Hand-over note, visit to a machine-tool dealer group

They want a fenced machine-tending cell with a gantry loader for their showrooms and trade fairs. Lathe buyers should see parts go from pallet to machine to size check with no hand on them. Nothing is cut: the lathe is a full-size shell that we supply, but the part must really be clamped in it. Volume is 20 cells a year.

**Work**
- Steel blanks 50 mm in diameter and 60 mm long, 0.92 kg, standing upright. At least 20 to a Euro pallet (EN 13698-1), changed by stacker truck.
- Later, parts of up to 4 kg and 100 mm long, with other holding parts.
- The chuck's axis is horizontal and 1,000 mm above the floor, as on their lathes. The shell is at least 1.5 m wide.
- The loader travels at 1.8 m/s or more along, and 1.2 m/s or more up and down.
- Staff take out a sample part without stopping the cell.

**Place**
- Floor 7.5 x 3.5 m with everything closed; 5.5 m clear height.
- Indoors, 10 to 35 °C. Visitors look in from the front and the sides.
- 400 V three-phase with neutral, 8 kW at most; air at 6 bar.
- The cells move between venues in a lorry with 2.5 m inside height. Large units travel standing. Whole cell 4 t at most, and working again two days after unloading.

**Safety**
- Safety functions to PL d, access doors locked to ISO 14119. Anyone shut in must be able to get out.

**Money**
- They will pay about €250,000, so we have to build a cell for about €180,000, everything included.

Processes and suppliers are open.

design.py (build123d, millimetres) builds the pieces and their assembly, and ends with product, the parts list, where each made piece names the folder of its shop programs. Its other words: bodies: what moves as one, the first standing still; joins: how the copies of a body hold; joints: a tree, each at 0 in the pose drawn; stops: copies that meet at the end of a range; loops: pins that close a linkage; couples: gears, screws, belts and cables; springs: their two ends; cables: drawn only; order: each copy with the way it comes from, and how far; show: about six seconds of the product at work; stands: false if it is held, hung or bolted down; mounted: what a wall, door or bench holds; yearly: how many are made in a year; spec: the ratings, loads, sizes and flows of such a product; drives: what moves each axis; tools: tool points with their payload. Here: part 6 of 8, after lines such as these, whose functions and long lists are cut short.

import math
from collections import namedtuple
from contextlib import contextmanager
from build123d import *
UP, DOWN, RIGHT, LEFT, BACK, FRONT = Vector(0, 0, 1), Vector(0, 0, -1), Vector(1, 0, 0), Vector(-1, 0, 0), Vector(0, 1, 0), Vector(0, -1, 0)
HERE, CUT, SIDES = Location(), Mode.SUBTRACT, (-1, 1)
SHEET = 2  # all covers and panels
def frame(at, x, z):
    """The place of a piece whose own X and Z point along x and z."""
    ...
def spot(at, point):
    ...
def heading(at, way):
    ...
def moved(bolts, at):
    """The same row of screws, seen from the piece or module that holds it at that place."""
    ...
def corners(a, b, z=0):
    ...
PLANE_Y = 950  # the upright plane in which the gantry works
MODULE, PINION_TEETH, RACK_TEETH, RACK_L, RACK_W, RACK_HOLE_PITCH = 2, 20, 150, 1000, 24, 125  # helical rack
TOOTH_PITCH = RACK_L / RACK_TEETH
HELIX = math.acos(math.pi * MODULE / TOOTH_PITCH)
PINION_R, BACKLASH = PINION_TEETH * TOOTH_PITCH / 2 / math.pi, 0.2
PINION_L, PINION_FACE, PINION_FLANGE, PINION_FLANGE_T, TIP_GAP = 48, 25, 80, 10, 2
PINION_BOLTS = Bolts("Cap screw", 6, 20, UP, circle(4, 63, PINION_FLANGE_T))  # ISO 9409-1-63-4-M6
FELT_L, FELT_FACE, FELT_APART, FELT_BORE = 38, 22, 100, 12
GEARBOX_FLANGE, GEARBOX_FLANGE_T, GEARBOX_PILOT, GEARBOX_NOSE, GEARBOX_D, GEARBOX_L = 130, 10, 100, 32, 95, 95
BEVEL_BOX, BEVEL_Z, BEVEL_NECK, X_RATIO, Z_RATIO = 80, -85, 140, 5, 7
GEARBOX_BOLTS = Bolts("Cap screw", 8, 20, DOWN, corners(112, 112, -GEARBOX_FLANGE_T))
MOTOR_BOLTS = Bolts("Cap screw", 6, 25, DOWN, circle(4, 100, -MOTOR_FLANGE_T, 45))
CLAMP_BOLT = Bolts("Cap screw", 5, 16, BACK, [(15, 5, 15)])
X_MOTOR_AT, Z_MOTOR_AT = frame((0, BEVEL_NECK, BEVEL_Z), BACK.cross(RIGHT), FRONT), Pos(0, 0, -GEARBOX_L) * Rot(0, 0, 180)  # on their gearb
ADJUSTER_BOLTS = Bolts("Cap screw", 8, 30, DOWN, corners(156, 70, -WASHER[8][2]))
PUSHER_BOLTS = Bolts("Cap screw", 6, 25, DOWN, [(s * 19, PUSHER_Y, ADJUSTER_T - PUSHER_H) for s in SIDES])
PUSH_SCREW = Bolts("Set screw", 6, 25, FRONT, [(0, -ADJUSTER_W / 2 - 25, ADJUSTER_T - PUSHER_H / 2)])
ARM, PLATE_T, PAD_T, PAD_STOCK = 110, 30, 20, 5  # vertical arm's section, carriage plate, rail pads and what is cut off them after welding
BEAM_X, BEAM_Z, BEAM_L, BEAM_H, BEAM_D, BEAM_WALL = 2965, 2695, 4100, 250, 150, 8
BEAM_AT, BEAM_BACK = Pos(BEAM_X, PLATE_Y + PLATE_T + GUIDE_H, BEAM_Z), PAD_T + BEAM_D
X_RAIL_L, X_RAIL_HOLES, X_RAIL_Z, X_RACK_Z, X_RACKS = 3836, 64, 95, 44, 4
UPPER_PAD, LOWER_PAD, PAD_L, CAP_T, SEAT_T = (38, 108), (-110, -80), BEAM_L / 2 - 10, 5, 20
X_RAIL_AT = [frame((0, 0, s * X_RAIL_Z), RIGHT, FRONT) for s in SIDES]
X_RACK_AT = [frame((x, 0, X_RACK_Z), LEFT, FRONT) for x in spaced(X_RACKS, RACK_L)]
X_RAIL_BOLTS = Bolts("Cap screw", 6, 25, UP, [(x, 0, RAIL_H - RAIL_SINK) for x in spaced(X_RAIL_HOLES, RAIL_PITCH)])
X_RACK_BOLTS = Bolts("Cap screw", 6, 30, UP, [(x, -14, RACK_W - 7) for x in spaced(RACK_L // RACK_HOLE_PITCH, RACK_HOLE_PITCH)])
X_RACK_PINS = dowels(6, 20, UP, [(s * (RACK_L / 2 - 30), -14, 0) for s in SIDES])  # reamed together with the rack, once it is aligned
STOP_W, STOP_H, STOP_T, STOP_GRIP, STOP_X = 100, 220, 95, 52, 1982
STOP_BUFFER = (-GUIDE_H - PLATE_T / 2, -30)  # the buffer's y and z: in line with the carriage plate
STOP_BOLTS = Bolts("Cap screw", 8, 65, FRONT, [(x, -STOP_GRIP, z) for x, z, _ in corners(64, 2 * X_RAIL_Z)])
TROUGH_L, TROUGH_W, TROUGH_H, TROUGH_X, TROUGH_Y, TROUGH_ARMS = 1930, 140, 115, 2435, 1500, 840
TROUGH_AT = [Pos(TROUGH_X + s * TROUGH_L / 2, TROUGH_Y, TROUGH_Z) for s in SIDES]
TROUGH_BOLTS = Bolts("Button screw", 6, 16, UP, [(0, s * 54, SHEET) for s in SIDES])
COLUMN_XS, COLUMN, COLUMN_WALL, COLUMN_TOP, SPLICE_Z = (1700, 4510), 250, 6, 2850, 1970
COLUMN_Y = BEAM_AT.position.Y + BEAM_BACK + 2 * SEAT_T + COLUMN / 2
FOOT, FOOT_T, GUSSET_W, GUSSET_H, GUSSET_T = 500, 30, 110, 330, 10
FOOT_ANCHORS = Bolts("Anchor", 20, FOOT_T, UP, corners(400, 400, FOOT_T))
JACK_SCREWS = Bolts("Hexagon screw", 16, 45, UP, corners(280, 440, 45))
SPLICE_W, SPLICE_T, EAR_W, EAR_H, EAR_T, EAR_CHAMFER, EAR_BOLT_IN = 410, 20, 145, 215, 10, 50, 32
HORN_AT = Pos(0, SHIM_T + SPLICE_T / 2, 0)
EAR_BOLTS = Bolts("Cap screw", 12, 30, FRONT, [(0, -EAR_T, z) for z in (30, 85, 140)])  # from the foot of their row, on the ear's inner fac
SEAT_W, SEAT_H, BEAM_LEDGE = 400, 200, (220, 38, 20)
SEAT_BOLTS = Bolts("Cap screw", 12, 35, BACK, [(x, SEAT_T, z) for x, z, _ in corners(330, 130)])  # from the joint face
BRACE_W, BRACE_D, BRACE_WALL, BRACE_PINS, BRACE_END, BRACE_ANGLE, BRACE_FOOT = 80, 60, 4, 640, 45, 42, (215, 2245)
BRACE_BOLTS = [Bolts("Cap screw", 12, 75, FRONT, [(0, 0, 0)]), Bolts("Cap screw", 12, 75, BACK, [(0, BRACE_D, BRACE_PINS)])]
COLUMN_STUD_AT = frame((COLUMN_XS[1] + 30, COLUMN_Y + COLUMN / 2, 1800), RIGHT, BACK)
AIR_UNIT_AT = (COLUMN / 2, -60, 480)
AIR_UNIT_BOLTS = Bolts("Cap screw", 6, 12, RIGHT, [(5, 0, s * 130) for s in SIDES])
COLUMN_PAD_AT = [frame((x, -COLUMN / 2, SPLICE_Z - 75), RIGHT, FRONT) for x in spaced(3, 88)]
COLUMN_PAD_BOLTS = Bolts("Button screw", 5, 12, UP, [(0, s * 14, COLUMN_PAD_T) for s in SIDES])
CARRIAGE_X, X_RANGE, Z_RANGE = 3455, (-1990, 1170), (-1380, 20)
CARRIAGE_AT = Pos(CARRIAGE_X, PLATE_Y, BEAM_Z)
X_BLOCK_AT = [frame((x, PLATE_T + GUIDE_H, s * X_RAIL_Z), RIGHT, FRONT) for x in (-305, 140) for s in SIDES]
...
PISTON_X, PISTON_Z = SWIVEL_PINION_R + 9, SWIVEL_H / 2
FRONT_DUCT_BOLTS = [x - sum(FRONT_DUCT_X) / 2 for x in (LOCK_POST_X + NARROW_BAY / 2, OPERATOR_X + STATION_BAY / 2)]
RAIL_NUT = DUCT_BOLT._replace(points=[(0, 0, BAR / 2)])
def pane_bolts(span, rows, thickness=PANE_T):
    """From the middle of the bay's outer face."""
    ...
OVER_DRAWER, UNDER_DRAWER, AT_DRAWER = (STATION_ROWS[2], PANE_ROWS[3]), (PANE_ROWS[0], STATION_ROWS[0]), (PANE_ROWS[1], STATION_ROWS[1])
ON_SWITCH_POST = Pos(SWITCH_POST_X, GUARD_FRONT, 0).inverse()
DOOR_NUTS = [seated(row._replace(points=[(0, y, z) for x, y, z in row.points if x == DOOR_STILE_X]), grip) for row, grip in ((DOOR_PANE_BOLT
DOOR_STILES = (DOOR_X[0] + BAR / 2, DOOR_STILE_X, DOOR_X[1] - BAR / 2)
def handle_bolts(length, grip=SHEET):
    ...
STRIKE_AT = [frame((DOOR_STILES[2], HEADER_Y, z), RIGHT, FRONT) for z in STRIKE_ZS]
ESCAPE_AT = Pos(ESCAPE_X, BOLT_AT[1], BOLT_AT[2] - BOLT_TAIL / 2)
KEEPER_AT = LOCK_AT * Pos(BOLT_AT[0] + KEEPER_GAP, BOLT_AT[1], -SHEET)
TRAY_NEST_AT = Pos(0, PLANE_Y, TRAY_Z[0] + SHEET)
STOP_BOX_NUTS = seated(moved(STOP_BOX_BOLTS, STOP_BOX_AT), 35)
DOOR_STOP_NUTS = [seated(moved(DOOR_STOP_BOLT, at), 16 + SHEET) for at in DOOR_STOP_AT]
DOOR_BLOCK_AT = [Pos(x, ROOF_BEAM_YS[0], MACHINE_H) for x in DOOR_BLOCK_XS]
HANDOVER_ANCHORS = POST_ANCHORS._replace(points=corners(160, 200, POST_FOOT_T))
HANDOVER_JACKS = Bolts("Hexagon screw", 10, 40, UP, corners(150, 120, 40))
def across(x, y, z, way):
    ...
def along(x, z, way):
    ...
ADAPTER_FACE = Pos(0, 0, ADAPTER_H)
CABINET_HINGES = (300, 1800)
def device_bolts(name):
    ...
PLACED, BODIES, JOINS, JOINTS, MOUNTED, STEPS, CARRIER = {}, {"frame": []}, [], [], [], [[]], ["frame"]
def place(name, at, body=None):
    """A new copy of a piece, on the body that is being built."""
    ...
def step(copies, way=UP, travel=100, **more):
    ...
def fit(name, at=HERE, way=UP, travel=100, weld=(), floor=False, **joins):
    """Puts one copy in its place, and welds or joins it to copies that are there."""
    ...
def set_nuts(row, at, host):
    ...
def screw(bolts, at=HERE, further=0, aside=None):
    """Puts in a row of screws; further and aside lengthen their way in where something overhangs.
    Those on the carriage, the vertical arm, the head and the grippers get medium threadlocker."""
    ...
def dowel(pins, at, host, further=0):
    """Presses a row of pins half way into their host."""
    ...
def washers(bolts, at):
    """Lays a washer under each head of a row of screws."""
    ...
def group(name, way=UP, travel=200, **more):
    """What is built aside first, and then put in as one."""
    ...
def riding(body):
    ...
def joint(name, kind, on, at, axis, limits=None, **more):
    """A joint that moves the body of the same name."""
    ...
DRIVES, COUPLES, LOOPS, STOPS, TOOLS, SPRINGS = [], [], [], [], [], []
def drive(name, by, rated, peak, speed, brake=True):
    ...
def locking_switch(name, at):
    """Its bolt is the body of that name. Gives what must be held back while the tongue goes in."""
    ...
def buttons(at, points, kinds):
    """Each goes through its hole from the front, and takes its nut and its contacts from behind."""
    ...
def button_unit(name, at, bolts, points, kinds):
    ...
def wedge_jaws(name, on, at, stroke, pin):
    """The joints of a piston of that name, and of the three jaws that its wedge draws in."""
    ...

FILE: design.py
def machine():
    at = MACHINE_AT
    with group("machine enclosure", UP, 1200):
        rails = [fit("Base rail", at * Pos(0, MACHINE_FEET[0][1], MACHINE_LOW))]
        ties = [fit("Base tie", at * Pos(x, SHEET + BASE, MACHINE_LOW), BACK, weld=rails) for x in (SHEET + BASE / 2, MACHINE_W - SHEET - BASE / 2)]
        rails.append(fit("Base rail", at * Pos(0, MACHINE_FEET[1][1], MACHINE_LOW), BACK, weld=ties))
        fronts = [fit("Front post", at * Pos(x, 0, 0) * FRONT_POST.at, weld=rails[:1]) for x in FRONT_POST_XS]
        leaning = [fit("Leaning post", at * Pos(x, 0, 0) * LEANING_POST.at, weld=[below]) for x, below in zip(FRONT_POST_XS, fronts)]
        rears = [fit("Wall post", at * post_at, weld=rails[1:]) for post_at in REAR_POST_AT]
        flanks = [fit("Wall post", at * post_at, weld=[tie]) for post_at, tie in zip(SIDE_POST_AT, ties)]
        set_nuts(STOP_BOX_NUTS, at * REAR_POST_AT[1], rears[1])
        beams = [fit("Roof beam", at, weld=leaning)]
        sides = [fit("Machine side", at * Pos(x, 0, 0), way, weld=[tie, flank, rear, *beams])
                 for x, way, tie, flank, rear in zip((0, MACHINE_W - SHEET), (LEFT, RIGHT), ties, flanks, rears[::2])]
        beams.append(fit("Roof beam", at * Pos(0, ROOF_BEAM_YS[1] - ROOF_BEAM_YS[0], 0)))
        for row in DOOR_STOP_NUTS:
            set_nuts(row, at, beams[0])
        for row, side in zip(FLANK_BOLTS, sides):
            set_nuts(seated(row), at, side)
        backs = [fit("Machine back", at * Pos(x, 0, 0), BACK, weld=[sides[k], rails[1], *rears[k:k + 2]]) for k, x in enumerate((0, MACHINE_W / 2))]
        fit("Machine front", at, FRONT, weld=[sides[0], rails[0], *fronts[:2], *leaning[:2]])
        fit("Machine jamb", at, FRONT, weld=[sides[1], rails[0], fronts[2], leaning[2]])
        fit("Machine roof", at, weld=sides + backs + beams + flanks + rears[1:2])
        fit("Earth stud", at * MACHINE_STUD_AT, BACK, 30, weld=backs[1:])
        fit("Door track", at, DOWN, 60, weld=rails[:1])
        for x in DOOR_KEEPER_XS:
            fit("Door keeper", at * Pos(x, 0, 0), DOWN, 60, weld=rails[:1])
        for (x, y), rail in zip(MACHINE_FEET, rails * 2):
            fit("Weld nut", at * Pos(x, y, MACHINE_LOW), DOWN, 20, weld=[rail])
            with group(f"foot at {x:g} {y:g}", DOWN, 60):
                fit("Levelling foot", at * Pos(x, y, 0), floor=True)
                fit("Lock nut", at * Pos(x, y, MACHINE_LOW - WELD_NUT_H), UP, 60)
    for guide_at in HATCH_GUIDE_AT:
        fit("Hatch guide", at * guide_at)
        screw(HATCH_GUIDE_BOLTS, at * guide_at)
    cylinder = [place("Hatch cylinder", at), place("Hatch rod", at, "hatch")]
    step(cylinder)
    screw(CYLINDER_BOLTS, at)
    with riding("hatch"):
        with group("hatch", RIGHT, 600):
            fit("Hatch angle", at, RIGHT, weld=[fit("Roof hatch", at)])
        screw(ROD_BOLT, at)
    joint("hatch", "slide", "frame", spot(at, (CYLINDER_X[1], ROD_Y, ROD_Z)), LEFT, (0, HATCH_TRAVEL))
    drive("hatch", cylinder, 630, 750, 700, False)
    fit("Door rail guide", at * DOOR_RAIL_AT)
    screw(DOOR_RAIL_BOLTS, at * DOOR_RAIL_AT)
    with riding("machine door"):
        blocks = [fit("Door block", at * block_at, RIGHT, 650) for block_at in DOOR_BLOCK_AT]
    for stop_at, runner, end in zip(DOOR_STOP_AT, blocks, (SLIDER_TRAVEL, 0)):
        STOPS.append({"joint": "machine door", "at": end, "between": [runner, fit("Door stop", at * stop_at)]})
        screw(DOOR_STOP_BOLT, at * stop_at)
    unlocked = locking_switch("machine bolt", at * DOOR_SWITCH_AT)
    with riding("machine bolt"):
        release = fit("Escape pull", at * DOOR_SWITCH_AT * RELEASE_AT, DOWN, 90)
    unlocked[release] = [0, 0, -LATCH_THROW]
    button_unit("Stop box", at * REAR_POST_AT[1] * STOP_BOX_AT, STOP_BOX_BOLTS, STOP_BOX_BUTTONS, ["Stop"])
    with riding("machine door"):
        with group("machine door", path=[[0, 0, DOOR_KEEPER_LAP + 3], [0, -250, 0]]):
            leaf = fit("Sliding door", at)
            ribs = [fit("Door rib", at * Pos(x, 0, 0) * DOOR_RIB.at, BACK, weld=[leaf]) for x in RIB_XS]  # stitch welds, 20 in every 150, listed as whole seams
            heads = [fit("Leaning rib", at * Pos(x, 0, 0) * LEANING_RIB.at, way, weld=[leaf, rib]) for x, way, rib in zip(RIB_XS, (LEFT, RIGHT), ribs)]
            for z in CROSS_RIB_ZS:
                fit("Cross rib", at * Pos(0, DOOR_RIB.at.position.Y, z), BACK, weld=[leaf, *ribs])
            fit("Head rib", at * Pos(0, HEAD_RIB_Y, SLIDER_TOP - SHEET - HEAD_RIB_H / 2), DOWN, 60, weld=[leaf, *heads])
            fit("Inner grip", at * GRIP_AT, BACK, weld=[leaf])
            fit("Machine window", at * Location(SLOPE_PLANE.offset(-SHEET - PANE_T)), -SLOPE_PLANE.z_dir, 15, glue=leaf)  # bonded with polyurethane
            fit("Handle", at * SLIDER_HANDLE_AT, FRONT)
            screw(handle_bolts(HANDLE_L), at * SLIDER_HANDLE_AT)
            screw(BLIND_BOLTS, at)
        for block_at in DOOR_BLOCK_AT:
            screw(DOOR_BLOCK_BOLTS, at * block_at)
        for glide_at in GLIDE_AT:
            step([place("Door glide", at * glide_at)], path=[[0, 0, -20], [0, -100, 0]])
            screw(GLIDE_BOLTS, at * glide_at)
        step([place("Door tag", at * DOOR_TAG_AT)], path=[[-32, 0, 0], [0, 0, 60]], aside=unlocked)
        screw(DOOR_TAG_BOLTS, at * DOOR_TAG_AT)
    joint("machine door", "slide", "frame", spot(at * DOOR_RAIL_AT, (0, 0, 0)), LEFT, (0, SLIDER_TRAVEL), after={"machine bolt": LATCH_THROW})
    with group("collar", UP, 100):
        fit("Collar wing", at, BACK, weld=[fit("Collar", at)])
    screw(COLLAR_BOLTS, at)


def pedestal(name, floor_at, height, foot, foot_t, anchors, top, jacks=None, turn=0):
    foot_at = floor_at * Rot(0, 0, turn)
    with group(name.lower()):
        shaft = fit(name, floor_at * Pos(0, 0, foot_t), weld=[fit(foot, foot_at, floor=True)])
        fit(top, floor_at * Pos(0, 0, height), weld=[shaft])
    if jacks:
        screw(jacks, foot_at)
    screw(anchors, foot_at)


def set_nest(at):
    fit("Nest plate", at)
    washers(NEST_PLATE_BOLTS, at)
    screw(NEST_PLATE_BOLTS, at)
    fit("Nest", at * NEST_AT)
    screw(NEST_BOLT, at * NEST_AT)


# The machine stands first; its sheets are stitch-welded, and listed as whole seams
pedestal("Chuck pedestal", CHUCK_AT, CHUCK_Z - SPINDLE_H, "Pedestal foot", PEDESTAL_T, PEDESTAL_ANCHORS, "Pedestal top", PEDESTAL_JACKS)
chuck = [place("Chuck body", CHUCK_FACE_AT), place("Chuck piston", CHUCK_FACE_AT, "chuck"), *[place("Chuck jaw", CHUCK_FACE_AT * Rot(0, 0, 120 * k), f"chuck jaw {k + 1}") for k in range(3)]]
step([place("Headstock", CHUCK_AT * Pos(0, 0, CHUCK_Z - SPINDLE_H)), *chuck])
wedge_jaws("chuck", "frame", CHUCK_FACE_AT, CHUCK_STROKE, CHUCK_PIN)
drive("chuck", chuck[:2], 6000, 6000, 30, False)
washers(HEADSTOCK_BOLTS, CHUCK_AT * Pos(0, 0, CHUCK_Z - SPINDLE_H))
screw(HEADSTOCK_BOLTS, CHUCK_AT * Pos(0, 0, CHUCK_Z - SPINDLE_H))  # for good only after the chuck is clocked from the gantry's head
machine()


def gripper(name, at, on, host, pusher=False):
    """A three-jaw gripper, drawn open, with its fingers. Its piston is the body of that name."""
    out, jaws, star = heading(at, UP), [at * Rot(0, 0, 120 * k) for k in range(3)], f"{name} pusher"
    dowel(GRIPPER_PINS, at, host)
    parts = [place("Gripper body", at), place("Gripper piston", at, name), *[place("Gripper jaw", jaw, f"{name} jaw {k}") for k, jaw in enumerate(jaws, 1)]]
    if pusher:
        parts.append(place("Pusher star", at, star))
        joint(star, "slide", on, spot(at, (0, 0, STAR_Z)), -out, (0, STAR_STROKE))
        for x, y, z in STAR_PINS:
            parts.append(place("Pusher spring", at * Pos(x, y, z)))
            SPRINGS.append({"copy": parts[-1], "from": [on, list(spot(at, (x, y, z)))], "to": [star, list(spot(at, (x, y, STAR_SPRING_Z[1])))]})
    step(parts, out, 60)
    screw(GRIPPER_BOLTS, at)
    wedge_jaws(name, on, at, JAW_STROKE, JAW_PIN)
    drive(name, parts[:2], 1000, 1000, 60, False)
    for k, jaw in enumerate(jaws, 1):
        with riding(f"{name} jaw {k}"):
            fit("Finger", jaw, out, 40)
            screw(FINGER_BOLTS, jaw)
    TOOLS.append({"on": parts[0], "at": list(spot(at, (0, 0, JAW_Z[1] + FINGER_H))), "payload_kg": GRIPPER_KG})


def in_mesh(rack_at, axis_at, length):
    """The place of a wheel on that axis, turned so that its teeth lie in the rack's gaps."""
    along = (rack_at.inverse() * axis_at).position.X
    lag = (TOOTH_PITCH / 2 + TIP_GAP * math.tan(HELIX) - along) % TOOTH_PITCH
    return rack_at * Pos(along, PINION_R, TIP_GAP) * Rot(0, 0, math.degrees(lag / PINION_R)) * Rot(180, 0, 0) * Pos(0, 0, -length)


def servo_drive(axis, at, motor_at, rack_at, rack_copy, sense, ratio, speed):
    """Gearbox, adjusting plate, pinion and motor; they go in clear of the rack, and are then pushed into mesh."""
    out, away, motor_at = heading(at, UP), heading(at, FRONT), at * motor_at
    pinion_at, pinion, rotor = in_mesh(rack_at, at, PINION_L), f"{axis} pinion", f"{axis} rotor"
    with group(f"{axis} drive", path=[list(away * 5), list(-out * 120)]):
        gearbox = [place(f"{axis} gearbox", at), place(f"{axis} gearbox output", pinion_at * Pos(0, 0, -GEARBOX_NOSE), pinion), place(f"{axis} gearbox input", motor_at, rotor)]
        step(gearbox)
        fit("Adjusting plate", at, out, 60)
        screw(GEARBOX_BOLTS, at)
        with riding(pinion):
            wheel = fit("Pinion", pinion_at, out, 30)
            screw(PINION_BOLTS, pinion_at)
        motor = [place("Motor stator", motor_at), place("Motor rotor", motor_at, rotor), *[place(f"Motor {part}", motor_at) for part in ("housing", "brake", "encoder")],
                 *[place("Motor bearing", motor_at * Pos(0, 0, z)) for z in (MOTOR_BEARINGS[0], MOTOR_BEARINGS[1] - 8)]]
        step(motor, heading(motor_at, DOWN), 45)
        JOINS.append([motor[1], gearbox[2], "clamp"])
        screw(MOTOR_BOLTS, motor_at)
        with riding(rotor):
            screw(CLAMP_BOLT, motor_at)
    washers(ADJUSTER_BOLTS, at)
    screw(ADJUSTER_BOLTS, at)
    fit("Push block", at, -out, 30)
    screw(PUSHER_BOLTS, at)
    screw(PUSH_SCREW, at)
    turn = sense * math.degrees(1 / PINION_R)
    joint(pinion, "hinge", "X", at.position, BACK)
    joint(rotor, "hinge", "X", motor_at.position, heading(motor_at, UP))
    COUPLES.append({"follows": pinion, "drive": axis, "ratio": turn, "between": [wheel, rack_copy], "unit": True})
    COUPLES.append({"follows": rotor, "drive": pinion, "ratio": ratio * (1 if axis == "X" else -1), "between": [gearbox[2], gearbox[1]], "unit": True})
    drive(axis, motor[:2], *[round(torque * ratio * 0.9 / PINION_R * 1000, -1) for torque in (4.8, 14)], speed)


def felt_pinion(axis, at, rack_at, rack_copy, sense):
    name = f"{axis} felt"
    parts = [place("Felt axle", at), place("Felt pinion", in_mesh(rack_at, at, FELT_L), name)]
    step(parts, heading(at, UP), 40)
    joint(name, "hinge", "X", at.position, BACK)
    COUPLES.append({"follows": name, "drive": axis, "ratio": sense * math.degrees(1 / PINION_R), "between": [parts[1], rack_copy], "unit": True})


# Columns: MAG-welded, levelled on their jack screws, anchored, and spliced for transport
BRACES_AT = []
for inward, column_x, side_name in zip((1, -1), COLUMN_XS, ("left", "right")):
    column_at = Pos(column_x, COLUMN_Y, 0)
    ears_at = [column_at * Pos(i * SPLICE_W / 2, j * COLUMN / 2, SPLICE_Z) * Rot(0, 0, 90 - 90 * i) for i in SIDES for j in SIDES]
    ear_shifts = [i * j > 0 for i in SIDES for j in SIDES]  # a plate that faces the other way moves over by its thickness
    rows_at = [ear_at * Pos(-EAR_BOLT_IN, 0, 0) * Rot(0, 0, 180 * over) for ear_at, over in zip(ears_at, ear_shifts)]
    with group(f"{side_name} column"):
        foot = fit("Column foot", column_at, floor=True)
        shaft = fit("Column tube", column_at * Pos(0, 0, FOOT_T), weld=[foot])
        for turn in range(0, 360, 90):
            gusset_at = column_at * Rot(0, 0, turn) * Pos(COLUMN / 2, 0, FOOT_T)
            fit("Column gusset", gusset_at, heading(gusset_at, RIGHT), 150, weld=[foot, shaft])
        splice = fit("Splice plate", column_at * Pos(0, 0, SPLICE_Z - SPLICE_T), weld=[shaft])
        for row_at in rows_at:
            fit("Splice horn", row_at * HORN_AT, weld=[splice])
        if side_name == "right":
            fit("Earth stud", COLUMN_STUD_AT, BACK, 30, weld=[shaft])
    screw(JACK_SCREWS, column_at)
    screw(FOOT_ANCHORS, column_at)
    for pad_at in COLUMN_PAD_AT:
        fit("Column pad", column_at * pad_at, FRONT, 30)
        screw(COLUMN_PAD_BOLTS, column_at * pad_at)
    brace_at = column_at * Pos(inward * BRACE_FOOT[0], -COLUMN / 2 - SEAT_T, BRACE_FOOT[1]) * Rot(0, inward * (90 - BRACE_ANGLE), 0)
    BRACES_AT.append(brace_at)
    with group(f"{side_name} column top", UP, 250):
        shaft = fit("Column top", column_at * Pos(0, 0, SPLICE_Z))
        fit("Column cap", column_at * Pos(0, 0, COLUMN_TOP), weld=[shaft])
        for ear_at, over in zip(ears_at, ear_shifts):
            fit("Splice ear", ear_at * Pos(0, EAR_T * over, 0), heading(ear_at, BACK if over else FRONT), weld=[shaft])
        fit("Beam bracket", Pos(column_x, COLUMN_Y - COLUMN / 2 - SEAT_T, BEAM_Z), FRONT, weld=[shaft])
        fit("Beam ledge", Pos(column_x, COLUMN_Y - COLUMN / 2, BEAM_Z - SEAT_H / 2), FRONT, weld=[shaft])
        fit("Brace lug", Pos(brace_at.position + BACK * BRACE_D) * Rot(0, 90 - 90 * inward, 0), RIGHT * inward, weld=[shaft])
    for ear_at, row_at in zip(ears_at, rows_at):
        fit("Splice shim", row_at, heading(ear_at, RIGHT), 80)
        screw(EAR_BOLTS, row_at)
air_unit_at = column_at * Pos(0, 0, FOOT_T) * Pos(*AIR_UNIT_AT)
fit("Air unit", air_unit_at, RIGHT)
screw(AIR_UNIT_BOLTS, air_unit_at)

# Beam: its pads are stitch-welded, 50 in every 150, and listed as whole seams
# It is stress-relieved and straightened to 2 mm; then the pads are milled, ground to one plane in one set-up, and only then drilled
with group("beam", FRONT, 300):
    beam = fit("Beam tube", BEAM_AT * Pos(0, PAD_T + BEAM_D / 2, 0))
    for side in SIDES:
        fit("Beam cap", BEAM_AT * frame((side * BEAM_L / 2, PAD_T + BEAM_D / 2, 0), BACK, RIGHT * side), RIGHT * side, weld=[beam])
    upper_pads = [fit(name, BEAM_AT, FRONT, weld=[beam]) for name in ("Upper left pad", "Upper pad")]
    for turn in (0, 180):
        fit("Lower pad", BEAM_AT * Pos(0, 0, -X_RAIL_Z) * Rot(0, turn, 0) * Pos(0, 0, X_RAIL_Z), FRONT, weld=[beam])
    for column_x, brace_at in zip(COLUMN_XS, BRACES_AT):
        fit("Beam seat", Pos(column_x, COLUMN_Y - COLUMN / 2 - SEAT_T, BEAM_Z), BACK, weld=[beam])
        fit("Brace lug", Pos(spot(brace_at, (0, -SEAT_T, BRACE_PINS))), BACK, weld=[beam])
    for trough_at in TROUGH_AT:
        for side in SIDES:
            fit("Trough arm", trough_at * Pos(side * TROUGH_ARMS / 2, 0, 0), weld=[beam])
for column_x, brace_at in zip(COLUMN_XS, BRACES_AT):
    screw(SEAT_BOLTS, Pos(column_x, COLUMN_Y - COLUMN / 2 - SEAT_T, BEAM_Z))
    fit("Knee brace", brace_at, heading(brace_at, RIGHT if column_x < BEAM_X else LEFT), 200)
    for bolt in BRACE_BOLTS:
        fit("Brace sleeve", brace_at * frame(bolt.points[0], RIGHT, bolt.way), bolt.way, BRACE_D)
        screw(bolt, brace_at)
for rail_at in X_RAIL_AT:  # the lower rail is set to a straightedge, and the upper one and the racks are clocked from it
    fit("X rail", BEAM_AT * rail_at, FRONT)
    screw(X_RAIL_BOLTS, BEAM_AT * rail_at)
x_racks = []
for rack_at in X_RACK_AT:
    x_racks.append(fit("X rack", BEAM_AT * rack_at, DOWN, 60))
    screw(X_RACK_BOLTS, BEAM_AT * rack_at)
    dowel(X_RACK_PINS, BEAM_AT * rack_at, upper_pads[rack_at.position.X > 0], RACK_W)

# Carriage, vertical arm and drives
joint("X", "slide", "frame", CARRIAGE_AT.position, RIGHT, X_RANGE)
joint("Z", "slide", "X", CARRIAGE_AT.position, UP, Z_RANGE, after={"hatch": HATCH_TRAVEL})  # it waits for the open hatch only over the machine
x_mesh = (BEAM_AT * X_RACK_AT[2], x_racks[2])
with riding("X"):
    for block_at in X_BLOCK_AT:
        fit("X block", CARRIAGE_AT * block_at, RIGHT, 1900)
    with group("carriage", path=[[0, -3, 0], [0, 0, -6], [0, -100, 0]]):
        fit("Carriage plate", CARRIAGE_AT)
        for block_at in Z_BLOCK_AT:
            fit("Z block", CARRIAGE_AT * block_at, FRONT, 40)
            screw(BLOCK_BOLTS, CARRIAGE_AT * block_at)
        felt_pinion("X", CARRIAGE_AT * FELT_AT[0], *x_mesh, -1)
    for block_at in X_BLOCK_AT:
        screw(BLOCK_BOLTS, CARRIAGE_AT * block_at)
for side, stop_name in zip(SIDES, ("Left stop", "Right stop")):
    stop_at = BEAM_AT * Pos(side * STOP_X, 0, 0)
    fit(stop_name, stop_at, FRONT)
    screw(STOP_BOLTS, stop_at)
    fit("X buffer", stop_at * frame((-side * STOP_W / 2, *STOP_BUFFER), UP, LEFT * side), LEFT * side, 30)

with riding("Z"), group("vertical arm", UP, 700):
    vertical_arm = fit("Vertical arm", ARM_AT)
    for rail_at in Z_RAIL_AT:
        fit("Z rail", ARM_AT * rail_at, BACK)
        screw(Z_RAIL_BOLTS, ARM_AT * rail_at)
    z_mesh = (ARM_AT * Z_RACK_AT, fit("Z rack", ARM_AT * Z_RACK_AT, BACK))
    screw(Z_RACK_BOLTS, z_mesh[0])
    dowel(Z_RACK_PINS, z_mesh[0], vertical_arm, RACK_W)
    cap_at = ARM_AT * Pos(0, 0, ARM_L)
    fit("Arm cap", cap_at)
    screw(ARM_CAP_BOLTS, cap_at)
    fit("Top buffer", cap_at * frame((*TOP_BUFFER, 0), RIGHT, DOWN), DOWN, 30)
    fit("Eye bolt", cap_at * Pos(*EYE_AT, ARM_CAP_T), UP, 30)
    fit("Valve plate", ARM_AT, RIGHT)
    screw(VALVE_PLATE_BOLTS, ARM_AT)
    fit("Valve terminal", ARM_AT * Pos(*VALVE_AT), FRONT)
    screw(VALVE_BOLTS, ARM_AT * Pos(*VALVE_AT))
    for tail_at in Z_TAIL_AT:
        fit("Chain bracket", tail_at, FRONT)
        screw(TAIL_BOLTS, tail_at)
low_stop_at = ARM_AT * Pos(0, ARM / 2, LOW_STOP_Z)
with riding("Z"):
    with group("lower stop", BACK, 100):
        fit("Lower stop", low_stop_at)
        fit("Buffer", low_stop_at * Pos(0, LOW_BUFFER_Y, LOW_STOP_H), UP, 30)
    screw(LOW_STOP_BOLTS, low_stop_at)
with riding("X"):
    servo_drive("X", CARRIAGE_AT * X_DRIVE_AT, X_MOTOR_AT, *x_mesh, -1, X_RATIO, 2000)
    servo_drive("Z", CARRIAGE_AT * Z_DRIVE_AT, Z_MOTOR_AT, *z_mesh, 1, Z_RATIO, 1430)
    felt_pinion("Z", CARRIAGE_AT * FELT_AT[1], *z_mesh, 1)
for trough_at in TROUGH_AT:
    trough = fit("Chain trough", trough_at)
    for side in SIDES:
        screw(TROUGH_BOLTS, trough_at * Pos(side * TROUGH_ARMS / 2, 0, 0))
for tail_at, row in zip(X_TAIL_AT, TROUGH_NUTS):
    set_nuts(row, trough_at, trough)
    fit("Chain bracket", tail_at)
    screw(TAIL_BOLTS, tail_at)
with riding("X"):
    with group("box arm", UP, 200):
        strut = fit("Box arm", CARRIAGE_AT * BOX_ARM_AT, BACK, weld=[fit("Box foot", CARRIAGE_AT)])
        fit("Box seat", CARRIAGE_AT, weld=[strut])
    screw(BOX_ARM_BOLTS, CARRIAGE_AT, further=BOX_FOOT_T)
    fit("Top striker", CARRIAGE_AT * TOP_STRIKER_AT, UP, 110)
    screw(TOP_STRIKER_BOLTS, CARRIAGE_AT * TOP_STRIKER_AT, further=STRIKER_T)
    with group("junction box", UP, 100):
        shell = fit("Junction box", CARRIAGE_AT)
        ends = [fit("Box left side", CARRIAGE_AT, LEFT, weld=[shell]), fit("Box right side", CARRIAGE_AT, RIGHT, weld=[shell])]
        fit("Box roof", CARRIAGE_AT, weld=[shell, *ends])
        for x, y in BOX_FLOOR_HOLES:
            fit("Grommet", CARRIAGE_AT * frame((x, y, BOX_Z[0]), RIGHT, DOWN), DOWN, 10, snap=shell)
        for y, z in BOX_SIDE_HOLES:
            fit("Grommet", CARRIAGE_AT * frame((BOX_X[0], y, z), UP, LEFT), LEFT, 10, snap=ends[0])
        fit("Bus node", CARRIAGE_AT * Pos(*NODE_AT), FRONT, 400)
        screw(NODE_BOLTS, CARRIAGE_AT * Pos(*NODE_AT))
        fit("Box lid", CARRIAGE_AT, FRONT)
        screw(LID_BOLTS, CARRIAGE_AT)
    screw(BOX_BOLTS, CARRIAGE_AT)
    fit("Lubricator", CARRIAGE_AT * Pos(*OILER_AT), LEFT)
    screw(OILER_BOLTS, CARRIAGE_AT * Pos(*OILER_AT))
    fit("Side cover", CARRIAGE_AT, LEFT)
    screw(SIDE_COVER_BOLTS, CARRIAGE_AT)
    for x, _, z in COVER_BOLTS[1].points:
        fit("Spacer bolt", CARRIAGE_AT * frame((x, 0, z), RIGHT, FRONT), FRONT, 20)
    fit("Front cover", CARRIAGE_AT, FRONT, 200)
    for row in COVER_BOLTS:
        screw(row, CARRIAGE_AT)
    with group("pinion guard", RIGHT, 150):
        fit("Guard strip", CARRIAGE_AT)
        fit("Pinion guard", CARRIAGE_AT, FRONT, 120)
        screw(TRIM_BOLTS, CARRIAGE_AT)
    screw(GUARD_BOLTS, CARRIAGE_AT)
    for striker_at in STRIKER_AT:
        fit("Striker", CARRIAGE_AT * striker_at, heading(striker_at, UP), 30)
        screw(STRIKER_BOLTS, CARRIAGE_AT * striker_at, further=STRIKER_T)
    fit("Z chain", Z_CHAIN_AT, UP, 300)
    screw(Z_CHAIN_BOLTS, Z_CHAIN_AT)
    fit("X chain", X_CHAIN_AT, UP, 200)
    screw(X_CHAIN_BOLTS, X_CHAIN_AT)

# Head
swivel_at, hub_at = ARM_AT * SWIVEL_AT, ARM_AT * HUB_AT
slant = heading(swivel_at, UP)
with riding("Z"):
    fit("Valve hood", ARM_AT, FRONT, 150)
    screw(HOOD_BOLTS, ARM_AT)
    for point in HOSE_HOLES:
        fit("Hose bush", ARM_AT * frame(point, UP, RIGHT), RIGHT, 15, snap=vertical_arm)
    fit("Arm cover", ARM_AT, FRONT)
    screw(ARM_COVER_BOLTS, ARM_AT)
    dowel(ADAPTER_PINS, ARM_AT, vertical_arm)
    head_adapter = fit("Head adapter", ARM_AT, DOWN)
    screw(ADAPTER_BOLTS, ARM_AT)
    dowel(SWIVEL_PINS, swivel_at, head_adapter)
    pistons_at = [swivel_at * Rot(0, 0, turn) * Pos(PISTON_X, -SWIVEL_STROKE / 2, PISTON_Z) for turn in (0, 180)]
    swivel = [place("Swivel housing", swivel_at), place("Swivel pinion", swivel_at, "swivel"), place("Swivel bearing", swivel_at)]
    pistons = [place("Swivel piston", at, f"swivel piston {k}") for k, at in enumerate(pistons_at, 1)]
    step(swivel + pistons, slant)
    screw(SWIVEL_BOLTS, swivel_at)
joint("swivel", "hinge", "Z", swivel_at.position, slant, (0, 180))
drive("swivel", swivel[:2], 13, 13, 360, False)
for k, (piston, at) in enumerate(zip(pistons, pistons_at), 1):
    joint(f"swivel piston {k}", "slide", "Z", at.position, heading(at, BACK), (0, SWIVEL_STROKE))
    COUPLES.append({"follows": f"swivel piston {k}", "drive": "swivel", "ratio": SWIVEL_STROKE / 180, "between": [piston, swivel[1]], "unit": True})
with riding("swivel"):
    hub = fit("Gripper hub", hub_at, slant, 40)
    screw(HUB_BOLT, swivel_at, further=50)
    for name, at in zip(("gripper A", "gripper B"), GRIPPER_AT):
        gripper(name, hub_at * at, "swivel", hub, pusher=True)

POSTS, LOOSE_FEET = {}, []  # posts by place; feet that wait for their anchors


def footed_post(kind, at, foot_at, gussets=False):
    foot = fit("Post foot", foot_at, floor=True)
    upright = POSTS[round(at.position.X), round(at.position.Y)] = fit(kind, at, weld=[foot])
    for side in SIDES * gussets:
        gusset_at = at * Pos(FOOT_GUSSET_X, side * POST / 2, POST_FOOT_T) * Rot(0, 0, 90 - 90 * side)
        fit("Foot gusset", gusset_at, heading(gusset_at, BACK), 60, weld=[foot, upright])
    return upright


def raise_post(kind, x, y, turn=0, gussets=False):
    """It stands loose on its foot, which is turned so that the anchors clear the frames."""
    foot_at = Pos(x - FOOT_SHIFT * (x == GUARD_LEFT and turn == 90), y, 0) * Rot(0, 0, turn)
    with group(f"post at {x:g} {y:g}"):
        upright = footed_post(kind, Pos(x, y, 0), foot_at, gussets)
    LOOSE_FEET.append(foot_at)
    return upright


def portal(name, at):
    """A door's two posts and their header, welded in a jig; the guard is set out from them."""
    posts_at, out = [at * Pos(x, GUARD_FRONT, 0) for x in (GUARD_LEFT, LOCK_POST_X)], heading(at, FRONT)
    with group(f"{name} portal"):
        hinge_post = footed_post("Guard post", posts_at[0], posts_at[0], True)
        for z in HINGE_ZS:
            fit("Hinge pin", at * Pos(*HINGE_AXIS, z), out, weld=[hinge_post])
        header = fit("Door header", at, heading(at, RIGHT), weld=[hinge_post])
        with group(f"{name} lock post", heading(at, RIGHT)):
            lock_post = footed_post("Guard post", posts_at[1], posts_at[1])
            fit("Lock keeper", at * KEEPER_AT, out, weld=[lock_post])
            for strike_at in STRIKE_AT:
                fit("Door strike", at * strike_at, heading(at, LEFT), weld=[lock_post])
        JOINS.append([header, lock_post, "weld"])
    for post_at in posts_at:
        for point in POST_ANCHORS.points:
            screw(POST_ANCHORS._replace(points=[point]), post_at)
    fit("Lock tag", at * KEEPER_AT * LOCK_TAG_AT, out, 50)
    screw(LOCK_TAG_BOLTS, at * KEEPER_AT * LOCK_TAG_AT)
    return [fit("Door bumper", at * strike_at, out, 20) for strike_at in STRIKE_AT]


def post_nuts(bolts, grip, at):
    """Sets the nuts for a row of screws in the post that they enter."""
    row = seated(moved(bolts, at), grip)
    set_nuts(row, HERE, POSTS[min(POSTS, key=lambda p: math.dist(p, tuple(row.points[0])[:2]))])


def stiles_at(at, span, z):
    return [at * Pos(POST / 2, 0, z), at * Pos(span - POST / 2, 0, z) * Rot(0, 180, 0)]


def hang_bay(at, span, rail, panes, upright="Bay stile", ducted=True):
    """A welded frame, bolted between two posts, and its panes."""
    out, top_at = heading(at, FRONT), at * Pos(span / 2, 0, GUARD_H - BAR / 2)
    for side_at in stiles_at(at, span, BAY_MID):
        post_nuts(STILE_BOLTS, STILE_T, side_at)
    with group(f"bay at {at.position.X:g} {at.position.Y:g} toward {out.X:.0f} {out.Y:.0f}", out, 100):
        low = fit(rail, at * Pos(span / 2, 0, BAY_LOW + BAR / 2))
        sides = [fit(upright, side_at, weld=[low]) for side_at in stiles_at(at, span, BAY_MID)]
        top = fit(rail, top_at, weld=sides)
        if ducted:
            set_nuts(RAIL_NUT, top_at, top)
    for side_at in stiles_at(at, span, BAY_MID):
        screw(STILE_BOLTS, side_at)
    for name, rows, thickness in panes:
        fit(name, at * Pos(span / 2, -BAR / 2, BAY_MID), out, 40)
        screw(pane_bolts(span, rows, thickness), at * Pos(span / 2, -BAR / 2, BAY_MID))


GUARD_DOORS = (("guard door", "lock bolt", HERE), ("rear door", "rear bolt", REAR_DOOR_AT))


def guard():
    # The rear walls run round from the right front corner: (start, bays, duct, the turn of the foot at their end)
    walls, corner = [], Vector(GUARD_RIGHT, GUARD_FRONT, 0)
    for way, spans, channel, turn in ((BACK, [BAY] * 2, "Side duct", 0), (LEFT, [DOOR_BAY, REAR_BAY, BAY], "Rear duct", -45), (BACK, [BAY], "Short duct", -45), (LEFT, [BAY] * 3, "Long duct", 45), (FRONT, [BAY] * 3, "Long duct", 0)):
        walls.append((frame(corner, way, UP), spans, channel, turn))
        corner += way * sum(spans)
    bumpers = [portal(name, at) for name, _, at in GUARD_DOORS]
    capped = [(raise_post("Tall post", x, GUARD_FRONT, turn), x, TALL_POST) for x, turn in ((GUARD_RIGHT, 45), (RIGHT_POST_X, 0))]
    twin_x = RIGHT_POST_X + RIGHT_BAY
    LOOSE_FEET.append(Pos(twin_x + TWIN_GAP / 2, GUARD_FRONT, 0))
    with group("twin post"):
        foot = fit("Twin foot", LOOSE_FEET[-1], floor=True)
        for kind, x, height in (("High post", twin_x, HIGH_POST), ("Tall post", twin_x + TWIN_GAP, TALL_POST)):
            POSTS[x, GUARD_FRONT] = fit(kind, Pos(x, GUARD_FRONT, 0), weld=[foot])
            capped.append((POSTS[x, GUARD_FRONT], x, height))
    corner_posts = []
    for at, spans, _, turn in walls:
        for k in range(1, len(spans) + 1):
            x, y, _ = (round(v) for v in spot(at, (sum(spans[:k]), 0, 0)))
            if (x, y) not in POSTS:
                raise_post("Guard post", x, y, turn if k == len(spans) else 90 * (abs(heading(at, RIGHT).Y) > 0.5))
        corner_posts.append((POSTS[x, y], Vector(x, y)))
    fit("Earth stud", GUARD_STUD_AT, LEFT, 30, weld=[POSTS[GUARD_RIGHT, GUARD_FRONT + BAY]])
    raise_post("Panel post", OPERATOR_X, GUARD_FRONT)
    capped += [(raise_post("Panel post", x, GUARD_FRONT, gussets=x == PYLON_X), x, GUARD_H) for x in (PYLON_X, SWITCH_POST_X)]
    for at, spans, _, _ in walls:
        for k, span in enumerate(spans):
            if span != DOOR_BAY:
                kind = "Bay" if span == BAY else "Rear"
                hang_bay(at * Pos(sum(spans[:k]), 0, 0), span, f"{kind} rail", [(f"{kind} pane", PANE_ROWS, PANE_T)])
    hang_bay(Pos(LOCK_POST_X, GUARD_FRONT, 0), NARROW_BAY, "Narrow rail", [("Narrow pane", PANE_ROWS, PANE_T)])
    hang_bay(Pos(OPERATOR_X, GUARD_FRONT, 0), STATION_BAY, "Station rail", [("Station pane", OVER_DRAWER, PANE_T), ("Drawer panel", AT_DRAWER, SHEET), ("Low pane", UNDER_DRAWER, PANE_T)], "Station stile")
    for x in (RIGHT_POST_X, twin_x + TWIN_GAP):
        at = Pos(x, GUARD_FRONT, 0)
        hang_bay(at, RIGHT_BAY, "Right rail", [("Right pane", PANE_ROWS, PANE_T)], ducted=False)
        for side_at in stiles_at(at, RIGHT_BAY, UPPER_MID):
            post_nuts(UPPER_BOLTS, STILE_T, side_at)
            fit("Upper stile", side_at, FRONT)
            screw(UPPER_BOLTS, side_at)
        fit("Upper pane", at * Pos(RIGHT_BAY / 2, -BAR / 2, UPPER_MID), FRONT, 40)
        screw(pane_bolts(RIGHT_BAY, UPPER_ROWS), at * Pos(RIGHT_BAY / 2, -BAR / 2, UPPER_MID))
    for foot_at in LOOSE_FEET:  # the frames have drawn their posts into place; only now is the floor drilled, through the feet
        screw(POST_ANCHORS, foot_at)
    for x, turn in ((RIGHT_POST_X, 0), (GUARD_RIGHT, 180)):
        at = Pos(x, GUARD_FRONT, STRIP_MID) * Rot(0, turn, 0)
        post_nuts(STRIP_BOLTS, SHEET, at)
        fit("Edge strip", at, FRONT)
        screw(STRIP_BOLTS, at)
    for name, x in (("Corner panel", PYLON_X), ("Filler panel", SWITCH_POST_X)):
        fit(name, Pos(x, GUARD_FRONT, 0), FRONT, 650)
        screw(PANEL_BOLTS[1], Pos(x, GUARD_FRONT, 0))
    at = Pos(RIGHT_POST_X, GUARD_FRONT, 0)
    post_nuts(RETURN_BOLTS, SHEET, at)
    fit("Return panel", at, BACK + RIGHT * 0.2, 60)
    screw(RETURN_BOLTS, at)
    for row in (*FLANK_BOLTS, WING_BOLTS):
        screw(row, MACHINE_AT)
    for names, stops in zip(GUARD_DOORS, bumpers):
        door(*names, stops[0])
    for upright, x, height in capped:
        fit("Post cap", Pos(x, GUARD_FRONT, height), UP, 30, press=upright)
    for (upright, p), turn in zip(corner_posts, (180, 0, 180, 270, 0)):
        fit("Duct corner", Pos(p.X, p.Y, GUARD_H) * Rot(0, 0, turn), UP, 80, press=upright)
    for at, spans, channel, _ in walls:
        fit(channel, at * Pos(sum(spans) / 2, 0, GUARD_H))
        screw(DUCT_BOLT._replace(points=[(sum(spans[:k]) + span / 2, 0, 1.5) for k, span in enumerate(spans) if span != DOOR_BAY]), at * Pos(0, 0, GUARD_H))
    at = Pos(sum(FRONT_DUCT_X) / 2, GUARD_FRONT, GUARD_H)
    fit("Front duct", at)
    screw(DUCT_BOLT._replace(points=[(x, 0, 1.5) for x in FRONT_DUCT_BOLTS]), at)


def door(name, bolt, at, bumper):
    out, aside, lock_at = heading(at, FRONT), heading(at, RIGHT), at * LOCK_AT
    with riding(name):
        with group(name, path=[[0, 0, 40], list(aside * 5), list(out * 300)]):
            uprights = [fit("Door stile", at * Pos(DOOR_STILES[0], 0, 0))]
            for rail, x, beyond in zip(("Door rail", "Lock rail"), DOOR_STILES, DOOR_STILES[1:]):
                rails = [fit(rail, at * Pos(x + BAR / 2, BAR / 2, z), aside, weld=uprights[-1:]) for z in (DOOR_Z[0] + BAR / 2, DOOR_Z[1] - BAR / 2)]
                uprights.append(fit("Door stile", at * Pos(beyond, 0, 0), aside, weld=rails))
            for z in HINGE_ZS:
                fit("Hinge socket", at * Pos(*HINGE_AXIS, z), out, weld=uprights[:1])
            for k, row in enumerate(DOOR_NUTS):
                for x, upright in zip(DOOR_STILES[k:k + 2], uprights[k:]):
                    set_nuts(row, at * Pos(x, 0, 0), upright)
            fit("Door pane", at, -out, 40)
            screw(DOOR_PANE_BOLTS, at)
        with group(f"{name} sheet", out):
            fit("Door sheet", at)
            fit("Handle", at * DOOR_HANDLE_AT, out)
            screw(handle_bolts(HANDLE_L), at * DOOR_HANDLE_AT)
        screw(DOOR_SHEET_BOLTS, at)
        with group(f"{name} lock", path=[list(-aside * (BOLT_THROW + 2)), list(out * 100)]):
            lock = [place("Door lock", lock_at), place("Lock bolt", lock_at, bolt)]
            step(lock)
            buttons(lock_at, LOCK_BUTTONS, ("Stop", "White", "White"))
        screw(LOCK_BOLTS, lock_at)
    with riding(bolt):
        fit("Escape knob", lock_at * ESCAPE_AT, -out, 2 * ESCAPE_L)
    joint(name, "hinge", "frame", spot(at, (*HINGE_AXIS, HINGE_ZS[1])), DOWN, (0, 170), lifts_off=True, after={bolt: BOLT_THROW})  # it lifts off only when open
    STOPS.append({"joint": name, "at": 0, "between": [uprights[-1], bumper]})
    joint(bolt, "slide", name, spot(lock_at, BOLT_AT), -aside, (0, BOLT_THROW))
    drive(bolt, lock, 20, 30, 100, False)


def operator_column():
    fit("Operator back", OPERATOR_AT, FRONT)
    for row in PANEL_BOLTS:
        screw(row, Pos(OPERATOR_X, GUARD_FRONT, 0))
    with group("operator column", FRONT, 150):
        front = fit("Operator front", OPERATOR_AT)
        cap = fit("Operator cap", OPERATOR_AT, weld=[front])
        fit("Console", OPERATOR_AT, FRONT, weld=[front])
        fit("Grommet", OPERATOR_AT * Pos(*OPERATOR_INLET, OPERATOR_Z[1] + SHEET), UP, 10, snap=cap)
    for row in OPERATOR_BOLTS:
        screw(row, OPERATOR_AT)
    touch = [place(name, OPERATOR_AT * TOUCH_AT) for name in ("Touch screen", "Touch panel")]
    step([*touch, place("Panel lamp", OPERATOR_AT * TOUCH_AT * TOUCH_LAMP_AT)], FRONT)
    JOINS.append([*touch, "glue"])  # the glass is bonded in by its maker
    screw(TOUCH_BOLTS, OPERATOR_AT * TOUCH_AT)
    button_unit("Button plate", OPERATOR_AT * KEYPAD_AT, KEYPAD_BOLTS, KEYPAD_BUTTONS, ("Stop", "Green"))
    at = OPERATOR_AT * BEACON_AT
    step([place("Beacon stem", at), *[place(f"{kind} tier", at * Pos(0, 0, BEACON_STEM + k * BEACON_TIER)) for k, kind in enumerate(("Green", "Clear", "Top"))]])
    screw(BEACON_BOLTS, at)
    step([place(name, OPERATOR_AT * SIDE_LAMP_AT) for name in ("Lamp bracket", "Side lamp")], RIGHT, 50)
    screw(SIDE_LAMP_BOLTS, OPERATOR_AT * SIDE_LAMP_AT)
    fit("Switch panel", ON_SWITCH_POST.inverse(), FRONT)
    screw(PANEL_BOLTS[0], ON_SWITCH_POST.inverse())
    button_unit("Switch box", SWITCH_BOX_AT, SWITCH_BOX_BOLTS, SWITCH_BUTTONS, ("Stop", *["White"] * 5))

def drawer_stand():
    x = CHEEK_X + CHEEK_T + BAR / 2
    legs_at = [DRAWER_AT * Pos(s * x, y, 0) for s in SIDES for y in LEG_YS]
    with group("drawer stand"):
        cheeks, legs = [fit("Drawer cheek", DRAWER_AT * SLIDE_AT[1])], []
        for k, at in enumerate(legs_at):
            if k == 2:
                ties = [[fit("Drawer tie", DRAWER_AT * Pos(0, y, z), RIGHT, weld=[leg]) for z in TIE_ZS] for y, leg in zip(LEG_YS, legs)]
            legs.append(fit("Drawer leg", at * Pos(0, 0, POST_FOOT_T), RIGHT if k > 1 else LEFT, weld=ties[k - 2] if k > 1 else cheeks))
        fit("Drawer cheek", DRAWER_AT * SLIDE_AT[0], UP, weld=legs[2:])
        fit("Lock shelf", DRAWER_AT, weld=ties[1][1:])
        for at, leg in zip(legs_at, legs):
            fit("Post foot", at * Rot(0, 0, 45), DOWN, weld=[leg], floor=True)
    for at in legs_at:
        screw(POST_ANCHORS, at * Rot(0, 0, 45))
    unlocked, drawn = locking_switch("drawer bolt", DRAWER_AT * DRAWER_SWITCH_AT), {"drawer bolt": LATCH_THROW}
    for at, name, after in zip(SLIDE_AT, ("right slide", "left slide"), (drawn, {**drawn, "drawer": SLIDE_TRAVEL})):
        step([place("Slide outer", DRAWER_AT * at), place("Slide middle", DRAWER_AT * at, name), place("Slide inner", DRAWER_AT * at, "drawer")])
        screw(SLIDE_BOLTS[0], DRAWER_AT * at)
        joint(name, "slide", "frame", spot(DRAWER_AT * at, (SLIDE_W / 2, 0, 0)), FRONT, (0, SLIDE_TRAVEL), after=after)
    joint("drawer", "slide", "right slide", spot(DRAWER_AT * SLIDE_AT[0], (SLIDE_W / 2, 0, 0)), FRONT, (0, SLIDE_TRAVEL), after=drawn)
    return unlocked


def drawer(unlocked):
    tag_at = DRAWER_AT * DRAWER_SWITCH_AT * TAG_AT
    with riding("drawer"):
        with group("drawer", FRONT, 1300, aside=unlocked):
            tray = fit("Drawer tray", DRAWER_AT)
            fit("Drawer front", DRAWER_AT, FRONT, weld=[tray])
            fit("Drawer back", DRAWER_AT, weld=[tray])
            fit("Door tag", tag_at)
            screw(DOOR_TAG_BOLTS, tag_at)
            fit("Drawer handle", DRAWER_AT * PULL_AT, FRONT)
            screw(handle_bolts(PULL_L, DRAWER_FRONT_T), DRAWER_AT * PULL_AT)
            fit("Light bar", DRAWER_AT * LIGHT_BAR_AT, FRONT)
            screw(LIGHT_BAR_BOLTS, DRAWER_AT * LIGHT_BAR_AT)
            set_nest(DRAWER_AT * TRAY_NEST_AT)
        for at in SLIDE_AT:
            screw(SLIDE_BOLTS[1], DRAWER_AT * at)
    step([place("Drawer tunnel", DRAWER_AT)], path=[[0, 0, 120], [0, 100, 0]])
    for row, at in zip(TUNNEL_BOLTS, SLIDE_AT):
        screw(row, DRAWER_AT * at)


def stations():
    for x in HANDOVER_XS:
        floor_at, table_at = Pos(x, PLANE_Y + HANDOVER_POST_Y, 0), Pos(x, PLANE_Y, HANDOVER_Z)
        with group(f"handover stand at {x}"):
            upright = fit("Handover post", floor_at, weld=[fit("Handover foot", floor_at, floor=True)])
            fit("Handover table", table_at, weld=[upright])
        screw(HANDOVER_JACKS, floor_at)
        screw(HANDOVER_ANCHORS, floor_at)
        set_nest(table_at * Pos(0, 0, HANDOVER_T))
        for at in BARRIER_AT:
            fit("Light barrier", table_at * at)
            screw(BARRIER_BOLTS, table_at * at)
    pedestal("Gauge post", GAUGE_AT, GAUGE_Z + GAUGE_T, "Post foot", POST_FOOT_T, POST_ANCHORS, "Gauge table")
    step([place(name, GAUGE_AT * Pos(0, 0, GAUGE_Z + GAUGE_T) * at) for name, at in (("Gauge", HERE), ("Gauge lamp", GAUGE_LAMP_AT))])
    screw(GAUGE_BOLTS, GAUGE_AT * Pos(0, 0, GAUGE_Z + GAUGE_T))
    legs_at = [PALLET_AT * Pos(*p) for p in corners(*STAND_LEGS)]
    cones_at = [PALLET_AT * Pos(0, j * STAND_LEGS[1] / 2, STAND_H) * Rot(0, 0, 90 - 90 * i) * Pos(PALLET[0] / 2 + CONE_OUT, 0, 0) for i in SIDES for j in SIDES]
    cones_at.append(PALLET_AT * Pos(0, PALLET[1] / 2 + CONE_OUT, STAND_H) * Rot(0, 0, 90))  # behind the pallet
    cones_at.append(PALLET_AT * Pos(STAND_LEGS[0] / 2, -PALLET[1] / 2 - CONE_OUT, STAND_H) * Rot(0, 0, -90))  # in front of it, beside the forks' way
    heights = (STAND_LOW, STAND_H - STAND_TUBE / 2)
    with group("pallet stand"):
        legs, crosses = [], [[], []]
        for i in SIDES:
            legs.append(fit("Stand leg", legs_at[len(legs)] * Pos(0, 0, POST_FOOT_T), RIGHT, weld=crosses[0]))
            sides = [fit("Stand side", PALLET_AT * Pos(i * STAND_LEGS[0] / 2, 0, z), RIGHT, weld=legs[-1:]) for z in heights]
            legs.append(fit("Stand leg", legs_at[len(legs)] * Pos(0, 0, POST_FOOT_T), RIGHT, weld=sides + crosses[1]))
            if i < 0:
                crosses = [[fit("Stand cross", PALLET_AT * Pos(0, j * STAND_LEGS[1] / 2, z), RIGHT, weld=[leg]) for z in heights[:1 + (j > 0)]] for j, leg in zip(SIDES, legs)]  # open in front, for the forks
        for leg, at in zip(legs, legs_at):
            fit("Post foot", at * Rot(0, 0, 45), DOWN, weld=[leg], floor=True)
        for member, cone_at in zip([*legs, crosses[1][1], legs[2]], cones_at):
            fit("Stand tab", cone_at, heading(cone_at, RIGHT), weld=[member])
    for at in legs_at:
        screw(POST_ANCHORS, at * Rot(0, 0, 45))
    for cone_at in cones_at:
        fit("Centring cone", cone_at)
        screw(CONE_BOLT, cone_at)
    pallet = fit("Pallet", PALLET_AT * Pos(0, 0, STAND_H), UP, 200)
    JOINS.extend([pallet, leg, "rests"] for leg in legs)
    fit("Part carrier", PALLET_AT * Pos(0, 0, STAND_H + PALLET[2]))
    for x, y, _ in CARRIER_SCREWS:
        fit("Coach screw", PALLET_AT * Pos(x, y, STAND_H + PALLET[2] + CARRIER_T), UP, COACH_L + 2)
    for k in BLANKS:
        fit("Blank", PALLET_AT * Pos(0, 0, STAND_H + PALLET[2]) * Pos(*POCKETS[k]), rests=pallet)


def link_places(arm, pose):
    """Base, turret, upper arm, elbow, forearm, wrist and flange."""
    places = [arm.at * Rot(0, 0, -90)]
    for shift, turn in zip(((0, 0, arm.base), (arm.ahead, 0, arm.shoulder - arm.base), (0, 0, arm.upper), (arm.nose, 0, arm.rise), (arm.fore - arm.nose, 0, 0), (arm.wrist, 0, 0)),
                           ((0, 0, pose[0] + 90), (0, pose[1], 0), (0, pose[2], 0), (pose[3], 0, 0), (0, pose[4], 0), (pose[5], 0, 0))):
        places.append(places[-1] * Pos(*shift) * Rot(*turn))
    return places


def valve_box_place(arm, forearm_at):
    """Its gland points to the wrist where a union takes the twist, and away from it where a loop does."""
    return forearm_at * Pos(*arm.pad) * Rot(0, 0, 0 if arm.union else 180)


def six_axis(colour, arm, sizes, cheeks, on_child, base_bolts, flange, camera=False):
    """The arm goes in as it is sold; its controller's safe zones keep it inside the guard. on_child: the axes whose motor rides in the link that they move."""
    links, bodies = link_places(arm, arm.pose), ["frame", *[f"{colour.lower()} {k}" for k in range(1, 7)]]
    parts = [place(f"{colour} {name}", at, body) for name, at, body in zip(("base", "turret", "upper arm", "elbow", "forearm", "wrist"), links, bodies)]
    faces = [HERE, *[across(0, y, 0, math.copysign(1, y)) for y in cheeks[:2]], along(0, 0, 1), across(0, cheeks[2], 0, 1), along(0, 0, 1)]
    for k, (size, face, axis) in enumerate(zip(sizes, faces, (UP, BACK, BACK, RIGHT, BACK, RIGHT)), 1):
        case_on, output_on = (k, k - 1) if k in on_child else (k - 1, k)
        pair = [place(f"{colour} {size} drive", links[k] * face, bodies[case_on]), place(f"{colour} flange" if k == 6 else f"{colour} {size} output", links[k] * face, bodies[output_on])]
        parts += pair
        joint(bodies[k], "hinge", bodies[k - 1], links[k].position, heading(links[k], axis), [end - arm.pose[k - 1] for end in arm.limits[k - 1]])
        drive(bodies[k], pair[::-1] if k in on_child else pair, arm.torques[k - 1], 2 * arm.torques[k - 1], arm.speeds[k - 1])
    flange_at, box_at = links[6] * along(FLANGE_OUT, 0, 1), valve_box_place(arm, links[4])
    tool_at, out = flange_at * Pos(0, 0, arm.union), heading(flange_at, UP)
    with riding(bodies[6]), group(f"{colour.lower()} arm", UP, 100):
        step(parts)
        with riding(bodies[4]):
            fit("Valve box", box_at, heading(box_at, UP), 30)
            screw(VALVE_BOX_BOLTS, box_at)
        dowel(flange.pin, flange_at, parts[-1])
        if arm.union:
            union = [place("Union rotor", flange_at), place("Union ring", flange_at, bodies[5])]
            step(union, out, 40)
            with riding(bodies[5]):
                for row in PRONG_SCREWS:
                    screw(row, flange_at)
            dowel(flange.pin, tool_at, union[0])
        adapter = fit(f"{colour} adapter", tool_at, out, 30)
        screw(flange.bolts._replace(length=flange.bolts.length + arm.union), tool_at)
        gripper(f"{colour.lower()} gripper", tool_at * ADAPTER_FACE, bodies[6], adapter)
        if not arm.union:
            fit("Tool socket", tool_at, heading(tool_at, BACK), 30)
            screw(SOCKET_BOLTS, tool_at)
        if camera:
            fit("Camera", tool_at * CAMERA_AT, out, 30)
            screw(CAMERA_BOLTS, tool_at * CAMERA_AT)
    TOOLS.append({"on": parts[-1], "at": list(flange_at.position), "payload_kg": arm.payload})  # the arm's own rating, at its flange
    for side in SIDES:
        screw(base_bolts._replace(points=[p for p in base_bolts.points if p[1] * side > 0]), links[0], aside=RIGHT * 200 * side)


def cabinet():
    at, board_at = CABINET_AT, CABINET_AT * BOARD_AT
    with group("cabinet", RIGHT, 300):
        shell = [place("Cabinet", at), place("Cabinet door", at, "cabinet door"), place("Cabinet far door", at, "cabinet far door")]
        step(shell)
        for x, y, _ in EYES:
            fit("Anchored foot" if x < CABINET_D / 2 else "Levelling foot", at * Pos(x, y, 0), DOWN, 100, floor=True)
        step([place("Main switch", at * ISOLATOR_AT)], path=[[0, 200, 0], [-600, 0, 0]])
        fit("Isolator handle", at * ISOLATOR_AT, FRONT)
        screw(ISOLATOR_BOLTS, at * ISOLATOR_AT)
        with group("mounting plate", LEFT, 500):
            board = fit("Mounting plate", board_at)
            for y in BOARD_RIB_YS:
                fit("Board rib", board_at * Pos(0, y, -BOARD_T - BOARD_RIB / 2), LEFT, 40, weld=[board])
            for name, (_, places) in DEVICES.items():
                for p in places:
                    fit(name, board_at * Pos(*p), RIGHT, 30)
                    screw(device_bolts(name), board_at * Pos(*p))
            for y in WIRE_DUCT_YS:
                fit("Wiring duct", board_at * Pos(0, y), RIGHT, 30)
                screw(WIRE_DUCT_BOLTS, board_at * Pos(0, y))
            rails = []
            for p in DIN_AT:
                rails.append(fit("Hat rail", board_at * Pos(*p), RIGHT, 30))
                screw(DIN_BOLTS, board_at * Pos(*p))
            for name, (_, k, xs) in MODULES.items():
                for x in xs:
                    fit(name, board_at * Pos(*DIN_AT[k]) * Pos(x, 0), RIGHT, 30, snap=rails[k])
        screw(BOARD_BOLTS, board_at)
        fit("Cabinet wall", at, LEFT)
        screw(REAR_BOLTS, at)
        for p in EYES:
            fit("Eye bolt", at * Pos(*p), UP, 30)
        with riding("cabinet door"):
            fit("Cooler", at * COOLER_AT, RIGHT)
            screw(COOLER_BOLTS, at * COOLER_AT)
    for x, y, _ in EYES[:2]:
        screw(CABINET_ANCHOR, at * Pos(x, y, 0))
    for name, y, way in (("cabinet door", 8, DOWN), ("cabinet far door", CABINET_W - 8, UP)):
        joint(name, "hinge", "frame", spot(at, (CABINET_D - 8, y, CABINET_HINGES[0])), way, (0, 130))


# Stations and arms, then the guard round them
stations()
drawer_bolt = drawer_stand()
for arm, names in ((WHITE_ARM, ("Arm pedestal", "Pedestal foot", PEDESTAL_T, PEDESTAL_ANCHORS, "Pedestal top", PEDESTAL_JACKS)),
                   (BLUE_ARM, ("Plinth tube", "Column foot", FOOT_T, FOOT_ANCHORS, "Plinth top", JACK_SCREWS, PLINTH_FOOT_TURN))):
    pedestal(names[0], Pos(arm.at.position.X, arm.at.position.Y, 0), arm.at.position.Z, *names[1:])
six_axis("White", WHITE_ARM, WHITE_SIZES, WHITE_CHEEKS, (2, 3, 5), PEDESTAL_BOLTS, WHITE_FLANGE)
six_axis("Blue", BLUE_ARM, BLUE_SIZES, BLUE_CHEEKS, (3, 5), PLINTH_BOLTS, BLUE_FLANGE, camera=True)
controller = [place("White controller", CONTROLLER_AT), *[place(name, CONTROLLER_AT * at) for name, at in zip(("Red lamp", "Green lamp"), CONTROLLER_LAMPS)]]
step(controller, RIGHT, 500)
MOUNTED.append(controller[0])
guard()
drawer(drawer_bolt)
operator_column()
cabinet()
